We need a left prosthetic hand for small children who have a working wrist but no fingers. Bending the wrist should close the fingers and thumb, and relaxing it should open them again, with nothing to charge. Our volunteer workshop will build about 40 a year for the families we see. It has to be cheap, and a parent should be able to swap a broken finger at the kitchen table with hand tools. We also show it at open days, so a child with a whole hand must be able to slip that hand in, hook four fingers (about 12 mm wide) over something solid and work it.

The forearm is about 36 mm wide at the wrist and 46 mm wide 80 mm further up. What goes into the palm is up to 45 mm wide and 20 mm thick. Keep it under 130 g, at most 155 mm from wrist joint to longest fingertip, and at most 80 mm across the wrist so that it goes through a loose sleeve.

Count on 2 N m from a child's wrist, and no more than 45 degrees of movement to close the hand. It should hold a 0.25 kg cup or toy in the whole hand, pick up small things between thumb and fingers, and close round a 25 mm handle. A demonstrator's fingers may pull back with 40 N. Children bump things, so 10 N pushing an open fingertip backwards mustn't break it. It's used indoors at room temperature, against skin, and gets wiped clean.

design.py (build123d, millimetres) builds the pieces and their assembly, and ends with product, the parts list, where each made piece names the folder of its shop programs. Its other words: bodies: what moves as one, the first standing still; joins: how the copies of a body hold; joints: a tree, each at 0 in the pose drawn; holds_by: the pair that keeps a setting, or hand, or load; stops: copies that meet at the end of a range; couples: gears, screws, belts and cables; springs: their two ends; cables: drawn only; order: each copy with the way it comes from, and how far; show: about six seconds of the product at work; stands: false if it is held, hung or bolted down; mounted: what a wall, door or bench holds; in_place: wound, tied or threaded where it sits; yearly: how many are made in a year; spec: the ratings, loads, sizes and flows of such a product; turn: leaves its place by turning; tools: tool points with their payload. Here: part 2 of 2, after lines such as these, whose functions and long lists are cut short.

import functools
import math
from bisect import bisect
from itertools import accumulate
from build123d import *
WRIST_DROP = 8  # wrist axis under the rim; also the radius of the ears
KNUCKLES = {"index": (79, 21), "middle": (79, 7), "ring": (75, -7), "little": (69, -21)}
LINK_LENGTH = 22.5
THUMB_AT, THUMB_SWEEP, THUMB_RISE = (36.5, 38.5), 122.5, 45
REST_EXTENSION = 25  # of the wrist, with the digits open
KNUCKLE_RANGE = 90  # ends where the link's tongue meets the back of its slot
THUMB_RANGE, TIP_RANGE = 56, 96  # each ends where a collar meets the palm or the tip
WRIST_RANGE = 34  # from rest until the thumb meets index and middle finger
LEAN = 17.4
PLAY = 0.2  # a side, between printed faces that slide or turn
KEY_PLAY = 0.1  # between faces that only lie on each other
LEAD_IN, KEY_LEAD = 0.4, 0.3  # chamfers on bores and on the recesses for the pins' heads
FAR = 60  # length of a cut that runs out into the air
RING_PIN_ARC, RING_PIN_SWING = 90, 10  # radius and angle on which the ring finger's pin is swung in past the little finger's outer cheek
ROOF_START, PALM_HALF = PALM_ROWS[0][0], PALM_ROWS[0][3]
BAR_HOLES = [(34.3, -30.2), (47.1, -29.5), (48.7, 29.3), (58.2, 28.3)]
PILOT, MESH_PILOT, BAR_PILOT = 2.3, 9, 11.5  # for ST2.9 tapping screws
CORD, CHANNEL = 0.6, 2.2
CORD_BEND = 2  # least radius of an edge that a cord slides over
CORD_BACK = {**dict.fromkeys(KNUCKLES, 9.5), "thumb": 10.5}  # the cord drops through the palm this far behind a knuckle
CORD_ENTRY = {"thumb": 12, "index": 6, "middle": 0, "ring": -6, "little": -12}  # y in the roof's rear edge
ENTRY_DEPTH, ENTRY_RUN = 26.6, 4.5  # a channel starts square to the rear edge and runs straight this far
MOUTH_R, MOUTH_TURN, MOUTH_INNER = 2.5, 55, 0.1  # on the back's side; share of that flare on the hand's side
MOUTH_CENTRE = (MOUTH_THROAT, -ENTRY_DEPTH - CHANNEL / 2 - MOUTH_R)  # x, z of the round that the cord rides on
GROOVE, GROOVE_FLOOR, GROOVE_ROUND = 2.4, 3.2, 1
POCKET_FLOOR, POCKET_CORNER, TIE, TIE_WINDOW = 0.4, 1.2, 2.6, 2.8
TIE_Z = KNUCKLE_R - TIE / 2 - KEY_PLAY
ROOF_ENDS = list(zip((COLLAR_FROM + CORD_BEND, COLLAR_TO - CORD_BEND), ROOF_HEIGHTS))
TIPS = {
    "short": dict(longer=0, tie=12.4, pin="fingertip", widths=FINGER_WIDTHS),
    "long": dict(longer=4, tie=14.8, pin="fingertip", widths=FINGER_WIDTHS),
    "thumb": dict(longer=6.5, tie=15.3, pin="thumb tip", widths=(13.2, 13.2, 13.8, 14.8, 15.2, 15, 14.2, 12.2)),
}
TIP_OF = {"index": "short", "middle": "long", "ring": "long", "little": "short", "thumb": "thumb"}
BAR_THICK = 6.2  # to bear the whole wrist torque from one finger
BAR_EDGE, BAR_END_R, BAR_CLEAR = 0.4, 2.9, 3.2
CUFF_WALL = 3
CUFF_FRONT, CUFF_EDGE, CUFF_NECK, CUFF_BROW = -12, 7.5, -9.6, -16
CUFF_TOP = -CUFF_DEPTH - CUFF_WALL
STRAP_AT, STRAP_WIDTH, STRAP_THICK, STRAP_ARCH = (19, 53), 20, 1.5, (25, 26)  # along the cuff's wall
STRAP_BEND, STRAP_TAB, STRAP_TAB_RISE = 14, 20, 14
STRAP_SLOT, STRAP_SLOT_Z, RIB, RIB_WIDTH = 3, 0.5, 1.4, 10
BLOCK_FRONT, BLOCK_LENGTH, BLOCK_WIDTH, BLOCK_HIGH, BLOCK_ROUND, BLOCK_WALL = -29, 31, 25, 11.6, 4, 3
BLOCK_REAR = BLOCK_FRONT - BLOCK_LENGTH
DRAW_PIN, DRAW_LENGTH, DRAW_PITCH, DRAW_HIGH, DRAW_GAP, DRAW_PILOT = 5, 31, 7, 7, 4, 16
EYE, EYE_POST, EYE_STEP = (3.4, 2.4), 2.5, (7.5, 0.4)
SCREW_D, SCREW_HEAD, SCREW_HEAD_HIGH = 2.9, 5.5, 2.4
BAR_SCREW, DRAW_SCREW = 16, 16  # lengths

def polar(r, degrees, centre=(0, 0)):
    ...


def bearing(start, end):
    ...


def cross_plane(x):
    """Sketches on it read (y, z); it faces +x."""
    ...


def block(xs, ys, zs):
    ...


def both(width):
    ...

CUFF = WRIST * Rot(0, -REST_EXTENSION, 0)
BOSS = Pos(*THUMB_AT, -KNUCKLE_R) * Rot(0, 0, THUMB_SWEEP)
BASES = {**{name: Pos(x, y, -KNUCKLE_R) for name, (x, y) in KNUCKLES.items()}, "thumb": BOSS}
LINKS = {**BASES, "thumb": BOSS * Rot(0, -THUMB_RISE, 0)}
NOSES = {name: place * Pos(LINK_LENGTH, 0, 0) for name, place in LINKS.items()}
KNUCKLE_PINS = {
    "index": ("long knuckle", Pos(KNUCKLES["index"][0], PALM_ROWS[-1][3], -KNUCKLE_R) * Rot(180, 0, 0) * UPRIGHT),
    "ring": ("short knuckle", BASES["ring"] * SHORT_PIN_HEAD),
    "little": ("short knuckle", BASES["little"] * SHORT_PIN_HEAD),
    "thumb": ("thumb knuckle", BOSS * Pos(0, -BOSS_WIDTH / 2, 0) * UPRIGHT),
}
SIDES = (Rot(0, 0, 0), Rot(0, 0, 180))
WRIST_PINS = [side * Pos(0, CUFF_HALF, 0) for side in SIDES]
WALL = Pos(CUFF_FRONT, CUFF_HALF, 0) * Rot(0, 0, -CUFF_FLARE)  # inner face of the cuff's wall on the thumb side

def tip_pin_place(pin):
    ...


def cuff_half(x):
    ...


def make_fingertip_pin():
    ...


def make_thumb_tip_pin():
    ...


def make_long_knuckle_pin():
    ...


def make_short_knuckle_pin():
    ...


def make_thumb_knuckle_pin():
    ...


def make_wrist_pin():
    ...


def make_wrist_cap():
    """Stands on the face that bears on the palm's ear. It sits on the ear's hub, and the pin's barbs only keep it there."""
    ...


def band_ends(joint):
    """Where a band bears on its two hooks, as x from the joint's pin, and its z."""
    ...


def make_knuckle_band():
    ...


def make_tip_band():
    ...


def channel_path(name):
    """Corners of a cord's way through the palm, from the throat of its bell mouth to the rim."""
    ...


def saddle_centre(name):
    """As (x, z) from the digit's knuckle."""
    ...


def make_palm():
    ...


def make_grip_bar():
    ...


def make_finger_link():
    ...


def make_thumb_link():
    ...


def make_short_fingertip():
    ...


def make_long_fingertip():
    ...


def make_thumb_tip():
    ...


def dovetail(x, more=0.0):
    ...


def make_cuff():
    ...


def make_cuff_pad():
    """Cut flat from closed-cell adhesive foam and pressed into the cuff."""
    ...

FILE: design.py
def strap_layers(x, crown):
    """Centre lines across x, as corners and radii: the arch on the arm, the fixed end, and the running end with its tab."""
    inner = cuff_half(x) - KEY_PLAY - STRAP_THICK / 2
    outer = cuff_half(x) + CUFF_WALL + RIB + PLAY + STRAP_THICK / 2
    middle, foot, fold = (inner + outer) / 2, STRAP_SLOT_Z + (STRAP_SLOT - STRAP_THICK) / 2 - KEY_PLAY, STRAP_THICK / 2 + KEY_PLAY
    arch = [(middle, foot), (inner, foot), (inner, crown)]

    # each end wraps the bar over its slot and lies on the arch, with its hooks sunk into the loops
    lap, top = STRAP_THICK - KEY_PLAY, CUFF_EDGE + fold
    end = [(middle - 1, foot), (outer, foot), (outer, top), (inner + lap, top), (inner + lap, crown + lap)]
    radii = [fold, 1.5 * STRAP_THICK, STRAP_THICK, STRAP_BEND + lap]
    lift = (-2 * STRAP_THICK, crown + lap)
    return [
        (arch + [(-y, z) for y, z in arch[::-1]], [fold, STRAP_BEND, STRAP_BEND, fold]),
        (end + [(3 * STRAP_THICK, crown + lap)], radii),
        ([(-y, z) for y, z in end] + [lift, polar(STRAP_TAB, STRAP_TAB_RISE, lift)], radii + [STRAP_BEND / 2]),
    ]


def strap(along, crown):
    """Hook-and-loop tape: both ends go out through their slots and fold back on the outside, where the other hand pulls the tab."""
    middle = (WALL * Pos(-along, (CUFF_WALL + RIB) / 2, 0)).position.X
    sides = [middle + x for x in both(STRAP_WIDTH)]
    with BuildPart() as tape:
        for layer in zip(*(strap_layers(x, crown) for x in sides)):
            for x, (corners, radii) in zip(sides, layer):
                with BuildSketch(cross_plane(x)):
                    with BuildLine():
                        FilletPolyline(corners, radius=radii)
                        offset(amount=STRAP_THICK / 2)
                    make_face()
            loft(ruled=True)
    return tape.part


def make_front_strap():
    return strap(STRAP_AT[0], STRAP_ARCH[0])


def make_rear_strap():
    return strap(STRAP_AT[1], STRAP_ARCH[1])


# ---------------------------------------------------------------- tensioner
DRAW_LANES = [(y * DRAW_PITCH, CUFF_TOP - DRAW_HIGH) for y in (1, 0, -1)]  # thumb; index and middle; ring and little finger


def make_tensioner_block():
    """In the cuff's frame."""
    with BuildPart() as box:
        with BuildSketch(cross_plane(BLOCK_REAR)):
            with Locations((0, CUFF_TOP - KEY_PLAY - BLOCK_HIGH / 2)):
                RectangleRounded(BLOCK_WIDTH, BLOCK_HIGH, BLOCK_ROUND)
        extrude(amount=BLOCK_LENGTH)
        chamfer(box.edges().group_by(Axis.X)[0] + box.edges().group_by(Axis.X)[-1], LEAD_IN)
        extrude(dovetail(BLOCK_REAR, PLAY), amount=BLOCK_LENGTH, dir=(1, 0, 0), mode=Mode.SUBTRACT)
        with BuildSketch(cross_plane(BLOCK_REAR + BLOCK_WALL)):
            with Locations(DRAW_LANES):
                Rectangle(DRAW_PIN + 2 * PLAY, DRAW_PIN + 2 * PLAY)
        extrude(amount=BLOCK_LENGTH, mode=Mode.SUBTRACT)
        with BuildSketch(cross_plane(BLOCK_REAR)):
            with Locations(DRAW_LANES):
                Circle(BAR_CLEAR / 2)
        extrude(amount=BLOCK_WALL, mode=Mode.SUBTRACT)
    return box.part


def make_tensioner_pin():
    """Along +x from the end that takes the ST2.9 screw."""
    with BuildPart() as pin:
        Box(DRAW_LENGTH, DRAW_PIN, DRAW_PIN, align=(Align.MIN, Align.CENTER, Align.CENTER))
        chamfer(pin.edges(), LEAD_IN)

        # stepped nose, and an eye whose post is round where the cord slips on it
        step, drop = EYE_STEP
        add(block((DRAW_LENGTH - step, FAR), (DRAW_PIN / 2 - drop, FAR), both(FAR)), mode=Mode.SUBTRACT)
        with BuildSketch():
            with Locations((DRAW_LENGTH - EYE_POST - EYE[0], 0)):
                Rectangle(EYE[0] + CORD_BEND - PLAY, 2 * DRAW_PIN, align=(Align.MIN, Align.CENTER))
            with Locations((DRAW_LENGTH - EYE_POST, -drop / 2)):
                RectangleRounded(FAR, DRAW_PIN - drop - PLAY, CORD_BEND, align=(Align.MIN, Align.CENTER), mode=Mode.SUBTRACT)
        extrude(amount=EYE[1] / 2, both=True, mode=Mode.SUBTRACT)
        with BuildSketch(Plane.YZ):
            Circle(PILOT / 2)
        extrude(amount=DRAW_PILOT, mode=Mode.SUBTRACT)
    return pin.part


def tapping_screw(length):
    """ISO 7049 pan head, cross recess."""
    r, rim = SCREW_D / 2, SCREW_HEAD / 2
    with BuildPart() as screw:
        with BuildSketch(Plane.XZ):
            with BuildLine():
                Polyline((0, SCREW_HEAD_HIGH), (0, -length), (0.3, -length), (r, 2.3 - length), (r, 0), (rim, 0), (rim, 1.2))
                RadiusArc((rim, 1.2), (rim - 1.2, SCREW_HEAD_HIGH), -1.3)
                Line((rim - 1.2, SCREW_HEAD_HIGH), (0, SCREW_HEAD_HIGH))
            make_face()
        revolve(axis=Axis.Z)
        for plane in (Plane.XZ, Plane.YZ):
            with BuildSketch(plane):
                Polygon((-1.7, SCREW_HEAD_HIGH + 0.1), (-0.5, 0.7), (0.5, 0.7), (1.7, SCREW_HEAD_HIGH + 0.1), align=None)
            extrude(amount=0.4, both=True, mode=Mode.SUBTRACT)
        with BuildSketch(Plane.XY.offset(SCREW_HEAD_HIGH)):
            RegularPolygon(1.6, 4)
        extrude(amount=-1.4, taper=25, mode=Mode.SUBTRACT)
    return screw.part


def make_bar_screw():
    return tapping_screw(BAR_SCREW)


def make_tensioner_screw():
    return tapping_screw(DRAW_SCREW)


# ---------------------------------------------------------------- the hand as it lies
HEEL = (Rot(0, LEAN, 0) * CUFF * Pos(BLOCK_REAR + LEAD_IN, 0, CUFF_TOP - KEY_PLAY - BLOCK_HIGH)).position
HAND = Pos(0, 0, -HEEL.Z) * Rot(0, LEAN, 0)
ARM = HAND * CUFF
FINGERS = list(KNUCKLES)
DIGITS = [*FINGERS, "thumb"]

if __name__ == "__main__":
    finger_link, short_tip, long_tip = make_finger_link(), make_short_fingertip(), make_long_fingertip()
    fingertip_pin, short_pin, wrist_pin, cap = make_fingertip_pin(), make_short_knuckle_pin(), make_wrist_pin(), make_wrist_cap()
    knuckle_band, tip_band = make_knuckle_band(), make_tip_band()
    draw_pin, draw_screw, bar_screw = make_tensioner_pin(), make_tensioner_screw(), make_bar_screw()
    assembly = Compound(children=[
        ARM * make_cuff(),  # Cuff-1
        ARM * make_cuff_pad(),  # Cuff pad-1
        ARM * make_front_strap(),  # Front strap-1
        ARM * make_rear_strap(),  # Rear strap-1
        ARM * make_tensioner_block(),  # Tensioner block-1
        *[ARM * Pos(BLOCK_REAR + BLOCK_WALL + DRAW_GAP, y, z) * draw_pin for y, z in DRAW_LANES],  # Tensioner pin
        *[ARM * Pos(BLOCK_REAR, y, z) * Rot(0, -90, 0) * draw_screw for y, z in DRAW_LANES],  # Tensioner screw
        *[ARM * place * wrist_pin for place in WRIST_PINS],  # Wrist pin
        *[ARM * side * Pos(0, PALM_HALF + PLAY, 0) * Rot(-90, 0, 0) * cap for side in SIDES],  # Wrist cap
        HAND * make_palm(),  # Palm-1
        HAND * make_grip_bar(),  # Grip bar-1
        *[HAND * Pos(x, y, BAR_THICK) * bar_screw for x, y in BAR_HOLES],  # Bar screw
        HAND * KNUCKLE_PINS["index"][1] * make_long_knuckle_pin(),  # Long knuckle pin-1
        *[HAND * KNUCKLE_PINS[name][1] * short_pin for name in ("ring", "little")],  # Short knuckle pin
        HAND * KNUCKLE_PINS["thumb"][1] * make_thumb_knuckle_pin(),  # Thumb knuckle pin-1
        *[HAND * LINKS[name] * finger_link for name in FINGERS],  # Finger link
        HAND * LINKS["thumb"] * make_thumb_link(),  # Thumb link-1
        *[HAND * NOSES[name] * short_tip for name in ("index", "little")],  # Short fingertip
        *[HAND * NOSES[name] * long_tip for name in ("middle", "ring")],  # Long fingertip
        HAND * NOSES["thumb"] * make_thumb_tip(),  # Thumb tip-1
        *[HAND * NOSES[name] * tip_pin_place("fingertip") * fingertip_pin for name in FINGERS],  # Fingertip pin
        HAND * NOSES["thumb"] * tip_pin_place("thumb tip") * make_thumb_tip_pin(),  # Thumb tip pin-1
        *[HAND * LINKS[name] * knuckle_band for name in DIGITS],  # Knuckle band
        *[HAND * NOSES[name] * tip_band for name in DIGITS],  # Tip band
    ])

# ---------------------------------------------------------------- product
RED, WHITE, BLUE = "#e2301f plastic", "#f1ebdd plastic", "#12246b plastic"
PRINTED = {
    "Palm": RED, "Grip bar": RED,
    "Cuff": BLUE, "Wrist cap": BLUE, "Short fingertip": BLUE, "Long fingertip": BLUE, "Thumb tip": BLUE,
    "Finger link": WHITE, "Thumb link": WHITE, "Tensioner block": RED, "Tensioner pin": WHITE,
    "Fingertip pin": WHITE, "Thumb tip pin": WHITE, "Long knuckle pin": WHITE, "Short knuckle pin": WHITE, "Thumb knuckle pin": WHITE, "Wrist pin": WHITE,
}
BANDS = {"Knuckle band": "heavy 1.8 N", "Tip band": "extra heavy 2.3 N"}
PIECES = {
    **{name: {"folder": name.lower().replace(" ", "_"), "material": "PLA", "finish": colour} for name, colour in PRINTED.items()},
    "Cuff pad": {"folder": "cuff_pad", "material": "foam", "finish": "#3c8fd0 foam"},
    "Bar screw": {"bought": f"TAPPING {SCREW_D}x{BAR_SCREW}"},
    "Tensioner screw": {"bought": f"TAPPING {SCREW_D}x{DRAW_SCREW}", "material": "stainless steel 304", "finish": "stainless steel"},
    **{name: {"bought": f"dental elastic band 6.4 mm {grade}", "material": "rubber", "finish": "#e6dcc0 rubber", "grams": 0.03} for name, grade in BANDS.items()},
    **{name: {"bought": "hook-and-loop strap 20 mm", "material": "fabric", "finish": "black fabric", "grams": 2} for name in ("Front strap", "Rear strap")},
}

LINK_OF = {**{name: f"Finger link-{k}" for k, name in enumerate(FINGERS, 1)}, "thumb": "Thumb link-1"}
END_OF = {"index": "Short fingertip-1", "middle": "Long fingertip-1", "ring": "Long fingertip-2", "little": "Short fingertip-2", "thumb": "Thumb tip-1"}
PIN_OF = {**{name: f"Fingertip pin-{k}" for k, name in enumerate(FINGERS, 1)}, "thumb": "Thumb tip pin-1"}
LANE_OF = {"thumb": 0, "index": 1, "middle": 1, "ring": 2, "little": 2}
KNUCKLE_END = {**dict.fromkeys(FINGERS, KNUCKLE_RANGE), "thumb": THUMB_RANGE}
PALM_PINS = ["Long knuckle pin-1", "Short knuckle pin-1", "Short knuckle pin-2", "Thumb knuckle pin-1"]


def copies(name, count):
    return [f"{name}-{k}" for k in range(1, count + 1)]


def at(frame, *point):
    return [round(v, 3) for v in (frame * Pos(*point)).position]


def way(frame, *direction):
    return [round(v, 5) for v in ((frame * Pos(*direction)).position - frame.position).normalized()]


# The drive: flexing the wrist lengthens each cord's span over the wrist, and the same length comes out of the
# spans under the digit's two joints. A knuckle starts at 1.4 N in its cord and a tip at 2.8 N, so the knuckle bends first,
# and the tip takes what is left once the link meets an object or its stop. Empty, the hand closes to a three-point pinch.
NOSE_X = BLOCK_REAR + BLOCK_WALL + DRAW_GAP + DRAW_LENGTH  # of the tensioner pins
EYE_X = NOSE_X - EYE_POST - CORD / 2
CORD_R = CORD_BEND + CORD / 2
# The thumb's screw sets the slack in its cord at rest, so that its tip meets those of index and middle finger.
# Three turns further out the thumb waits, and 40 degrees of wrist curl the fingers round a 25 handle.
THUMB_SLACK = 3.4


def turned(point, degrees):
    return polar(math.hypot(*point), bearing((0, 0), point) + degrees)


def taut(guides):
    """Length of a cord round guides (centre, radius); a radius is negative where the cord turns clockwise. It lifts off what it doesn't press on."""
    pairs = list(zip(guides, guides[1:]))
    headings = [math.radians(bearing(a, b)) - math.asin((rb - ra) / math.dist(a, b)) for (a, ra), (b, rb) in pairs]
    wraps = [r * (out - into) for (_, r), into, out in zip(guides[1:], headings, headings[1:])]
    if wraps[-1] < 0:
        return taut(guides[:-2] + guides[-1:])
    return sum(wraps) + sum(math.sqrt(math.dist(a, b) ** 2 - (rb - ra) ** 2) for (a, ra), (b, rb) in pairs)


def digit_cord(name, knuckle, tip):
    """From the palm's channel over the saddle, under the tunnel's roof and over the front tongue to the tie bar."""
    flexed = THUMB_RISE * (name == "thumb") + knuckle
    tie = turned((TIPS[TIP_OF[name]]["tie"] + TIE / 2, TIE_Z), tip)
    palm = [(turned(point, -flexed), r) for point, r in (((-CORD_BACK[name], 0), 0), (saddle_centre(name), -CORD_R))]
    return taut([*palm, *[(end, CORD_R) for end in ROOF_ENDS], ((LINK_LENGTH, 0), -GROOVE_FLOOR - CORD / 2), ((LINK_LENGTH + tie[0], tie[1]), 0)])


def wrist_cord(wrist):
    """From a tensioner pin's nose round the bell mouth into the channel."""
    (x, z), r = MOUTH_CENTRE, MOUTH_R + CORD / 2
    mouth, inside = (turned((ahead, WRIST_DROP + up), wrist - REST_EXTENSION) for ahead, up in ((x, z), (x + ENTRY_RUN, z + r)))
    return taut([((NOSE_X, DRAW_LANES[0][1]), 0), (mouth, -r), (inside, 0)])


CORD_PULL = wrist_cord(WRIST_RANGE) - wrist_cord(0)


def tip_closed(name):
    left = digit_cord(name, 0, 0) - CORD_PULL + THUMB_SLACK * (name == "thumb")
    return max(turn for turn in range(TIP_RANGE + 1) if digit_cord(name, KNUCKLE_END[name], turn) >= left)


def tendon(name):
    """From the tensioner pin's nose to the tie bar of a digit."""
    y, z = DRAW_LANES[LANE_OF[name]]
    flank = (DRAW_PIN + CORD) / 2 * (-1 if name in ("middle", "little") else 1)
    start = (CUFF * Pos(NOSE_X, y + flank, z)).position
    corners = channel_path(name)
    arrival = bearing((start.X, start.Z), (ROOF_START, -ENTRY_DEPTH - CHANNEL / 2))
    mouth = [polar(MOUTH_R + CORD / 2, 90 + heading, MOUTH_CENTRE) for heading in (arrival, 0)]
    lip, throat = (Vector(x, CORD_ENTRY[name], z) for x, z in mouth)
    guides = [("cuff", start, lip - start), ("palm", lip, lip - start), ("palm", throat, corners[1] - corners[0])]
    guides += [("palm", a + (b - a) * share, b - a) for a, b in zip(corners[1:], corners[2:]) for share in (0.3, 0.7)]
    points = [[body, at(HAND, *point), way(HAND, *heading)] for body, point, heading in guides]
    base, link, nose = (HAND * places[name] for places in (BASES, LINKS, NOSES))
    rear, front = ROOF_ENDS
    for body, frame, centre, r, heading in (
        ("palm", base, saddle_centre(name), -CORD_R, 90),
        ("palm", base, saddle_centre(name), -CORD_R, 10),
        (f"{name} link", link, rear, CORD_R, bearing(rear, front)),
        (f"{name} link", link, front, CORD_R, bearing(rear, front)),
        (f"{name} link", link, front, CORD_R, 20),
        (f"{name} link", link, (LINK_LENGTH, 0), -GROOVE_FLOOR - CORD / 2, 10),
        (f"{name} tip", nose, (TIPS[TIP_OF[name]]["tie"], TIE_Z), 0, 0),
    ):
        (x, z), (ahead, up) = polar(r, heading - 90, centre), polar(1, heading)
        points.append([body, at(frame, x, 0, z), way(frame, ahead, 0, up)])
    return points


def cord(first, second=None):
    """From one digit through the eye of its tensioner pin, and on to the other digit of a pair."""
    y, z = DRAW_LANES[LANE_OF[first]]
    back = [[body, point, [-v for v in heading]] for body, point, heading in tendon(first)[::-1]]
    eye = [["cuff", at(ARM, EYE_X, y, z), way(ARM, 0, -1, 0)]]
    return {"d": CORD, "finish": WHITE, "through": back + eye + (tendon(second) if second else [])}


def spring(k, name, joint):
    start, end, z = band_ends(joint)
    frame, bodies = (HAND * LINKS[name], ("palm", f"{name} link")) if joint == "knuckle" else (HAND * NOSES[name], (f"{name} link", f"{name} tip"))
    return {"copy": f"{joint.capitalize()} band-{k}", "from": [bodies[0], at(frame, start, 0, z)], "to": [bodies[1], at(frame, end, 0, z)]}


def hinge(name, on, moves, frame, reach):
    return {"name": name, "type": "hinge", "on": on, "moves": moves, "at": at(frame, 0, 0, 0), "axis": way(frame, 0, -1, 0), "range": [0, reach]}


def put(copy, frame, direction, travel):
    return {"put": copy if isinstance(copy, list) else [copy], "from": way(frame, *direction), "travel": travel}


def digit_steps(name):
    nose = HAND * NOSES[name]
    steps = [{"put": [LINK_OF[name]]}, put(END_OF[name], nose, (1, 0, 0), 20), put(PIN_OF[name], nose, (0, -1, 0), 16)]
    return [{"group": name, "steps": steps}, put(f"@{name}", nose, (1, 0, 0), 20)]


product = {
    "name": "With demo bar",
    "yearly": 40,
    "pieces": PIECES,
    "bodies": {
        "cuff": ["Cuff-1"],
        "palm": ["Palm-1", "Grip bar-1", *copies("Bar screw", 4), *PALM_PINS],
        **{f"{name} link": [LINK_OF[name], f"Knuckle band-{k}"] for k, name in enumerate(DIGITS, 1)},
        **{f"{name} tip": [END_OF[name], PIN_OF[name], f"Tip band-{k}"] for k, name in enumerate(DIGITS, 1)},
    },
    "joins": [
        *[[pin, "Palm-1", "snap"] for pin in PALM_PINS],
        *[[PIN_OF[name], END_OF[name], "snap"] for name in DIGITS],
        *[[cap, pin, "snap"] for cap, pin in zip(copies("Wrist cap", 2), copies("Wrist pin", 2))],
        ["Tensioner block-1", "Cuff-1", "snap"],
        ["Cuff pad-1", "Cuff-1", "glue"],
    ],
    "joints": [
        # The wrist has no stop and also swings back past its rest, with the cords slack; only the working stroke is listed
        {**hinge("wrist", "cuff", "palm", ARM, WRIST_RANGE), "holds_by": "hand"},
        *[hinge(f"{name} knuckle", "palm", f"{name} link", HAND * LINKS[name], KNUCKLE_END[name]) for name in DIGITS],
        *[hinge(f"{name} tip", f"{name} link", f"{name} tip", HAND * NOSES[name], TIP_RANGE) for name in DIGITS],
    ],
    "stops": [
        *[{"joint": f"{name} knuckle", "at": end, "between": [LINK_OF[name], "Palm-1"]} for name in DIGITS for end in (0, KNUCKLE_END[name])],
        *[{"joint": f"{name} tip", "at": end, "between": [END_OF[name], LINK_OF[name]]} for name in DIGITS for end in (0, TIP_RANGE)],
    ],
    "couples": [
        {"follows": f"{name} {joint}", "drive": "wrist", "ratio": math.floor(1000 * closed / WRIST_RANGE) / 1000, "cable": True}
        for name in DIGITS
        for joint, closed in (("knuckle", KNUCKLE_END[name]), ("tip", tip_closed(name)))
    ],
    "springs": [spring(k, name, joint) for joint in ("knuckle", "tip") for k, name in enumerate(DIGITS, 1)],
    # No supply, driver or sensor: the wearer's wrist is the only power. It draws 13 of cord, at 100 N in all for 2 N m, shared by the digits that touch.
    # About half of that is lost in the cords' bends; the rest presses on a cup with 12 N or more in all, and pinches with 3 N.
    # The cords are 0.6 braided fishing line of 356 N, knotted round the tie bars and the thumb pin's eye
    "cables": [cord("index", "middle"), cord("ring", "little"), cord("thumb")],
    "order": [
        {"put": ["Palm-1"]},
        *digit_steps("index"),
        *digit_steps("middle"),
        put("Long knuckle pin-1", HAND, (0, 1, 0), 30),
        *digit_steps("ring"),
        {**put("Short knuckle pin-1", HAND, (1, -2, 0), 25), "turn": {"at": at(HAND * BASES["ring"], RING_PIN_ARC, 0, 0), "axis": way(HAND, 0, 0, 1), "angle": RING_PIN_SWING}},
        *digit_steps("little"),
        put("Short knuckle pin-2", HAND, (0, -1, 0), 18),
        *digit_steps("thumb"),
        put("Thumb knuckle pin-1", HAND * BOSS, (0, -1, 0), 20),
        {"group": "cuff", "steps": [
            {"put": ["Cuff-1"]},
            put("Cuff pad-1", ARM, (0, 0, 1), 35),
            put("Tensioner block-1", ARM, (-1, 0, 0), 56),
            put(copies("Tensioner pin", 3), ARM, (1, 0, 0), 26),
            put(copies("Tensioner screw", 3), ARM, (-1, 0, 0), 20),
        ]},
        put("@cuff", ARM, (-1, 0, 0), 25),
        put("Wrist pin-1", ARM, (0, -1, 0), 16),
        put("Wrist cap-1", ARM, (0, 1, 0), 10),
        put("Wrist pin-2", ARM, (0, 1, 0), 16),
        put("Wrist cap-2", ARM, (0, -1, 0), 10),
        put("Grip bar-1", HAND, (0, 0, 1), 15),
        put(copies("Bar screw", 4), HAND, (0, 0, 1), 16),
        {"put": copies("Knuckle band", 5) + copies("Tip band", 5), "in_place": "opened"},  # stretched over the hooks; the cords are strung next
        {"put": ["Front strap-1", "Rear strap-1"], "in_place": "threaded"},
    ],
    "show": [
        {"move": {"wrist": WRIST_RANGE}, "seconds": 1.8},
        {"move": {"wrist": 0}, "seconds": 1.4},
        {"move": {"wrist": WRIST_RANGE}, "seconds": 1.4},
        {"move": {"wrist": 0}, "seconds": 1.4},
    ],
    "tools": [{"on": "Long fingertip-1", "at": at(HAND * NOSES["middle"], 30, 0, 10), "payload_kg": 0.25}],
    "stands": False,
    "mounted": ["Cuff-1"],  # strapped to a forearm, not bolted down
    "spec": {
        "grams": 110,
        "work": [{"drive": "wrist", "by": "hand", "out": "middle knuckle", "travel": KNUCKLE_RANGE, "newtons": 100}],
        "loads": [
            {"joint": "wrist", "newton_metres": 2},  # a child's wrist
            {"on": "Grip bar-1", "newtons": 40, "way": way(HAND, -1, 0, 0)},  # the demonstrator's fingers
            {"on": "Tensioner block-1", "newtons": 100, "way": way(ARM, 1, 0, 0)},  # all cords at that wrist torque
        ],
    },
}
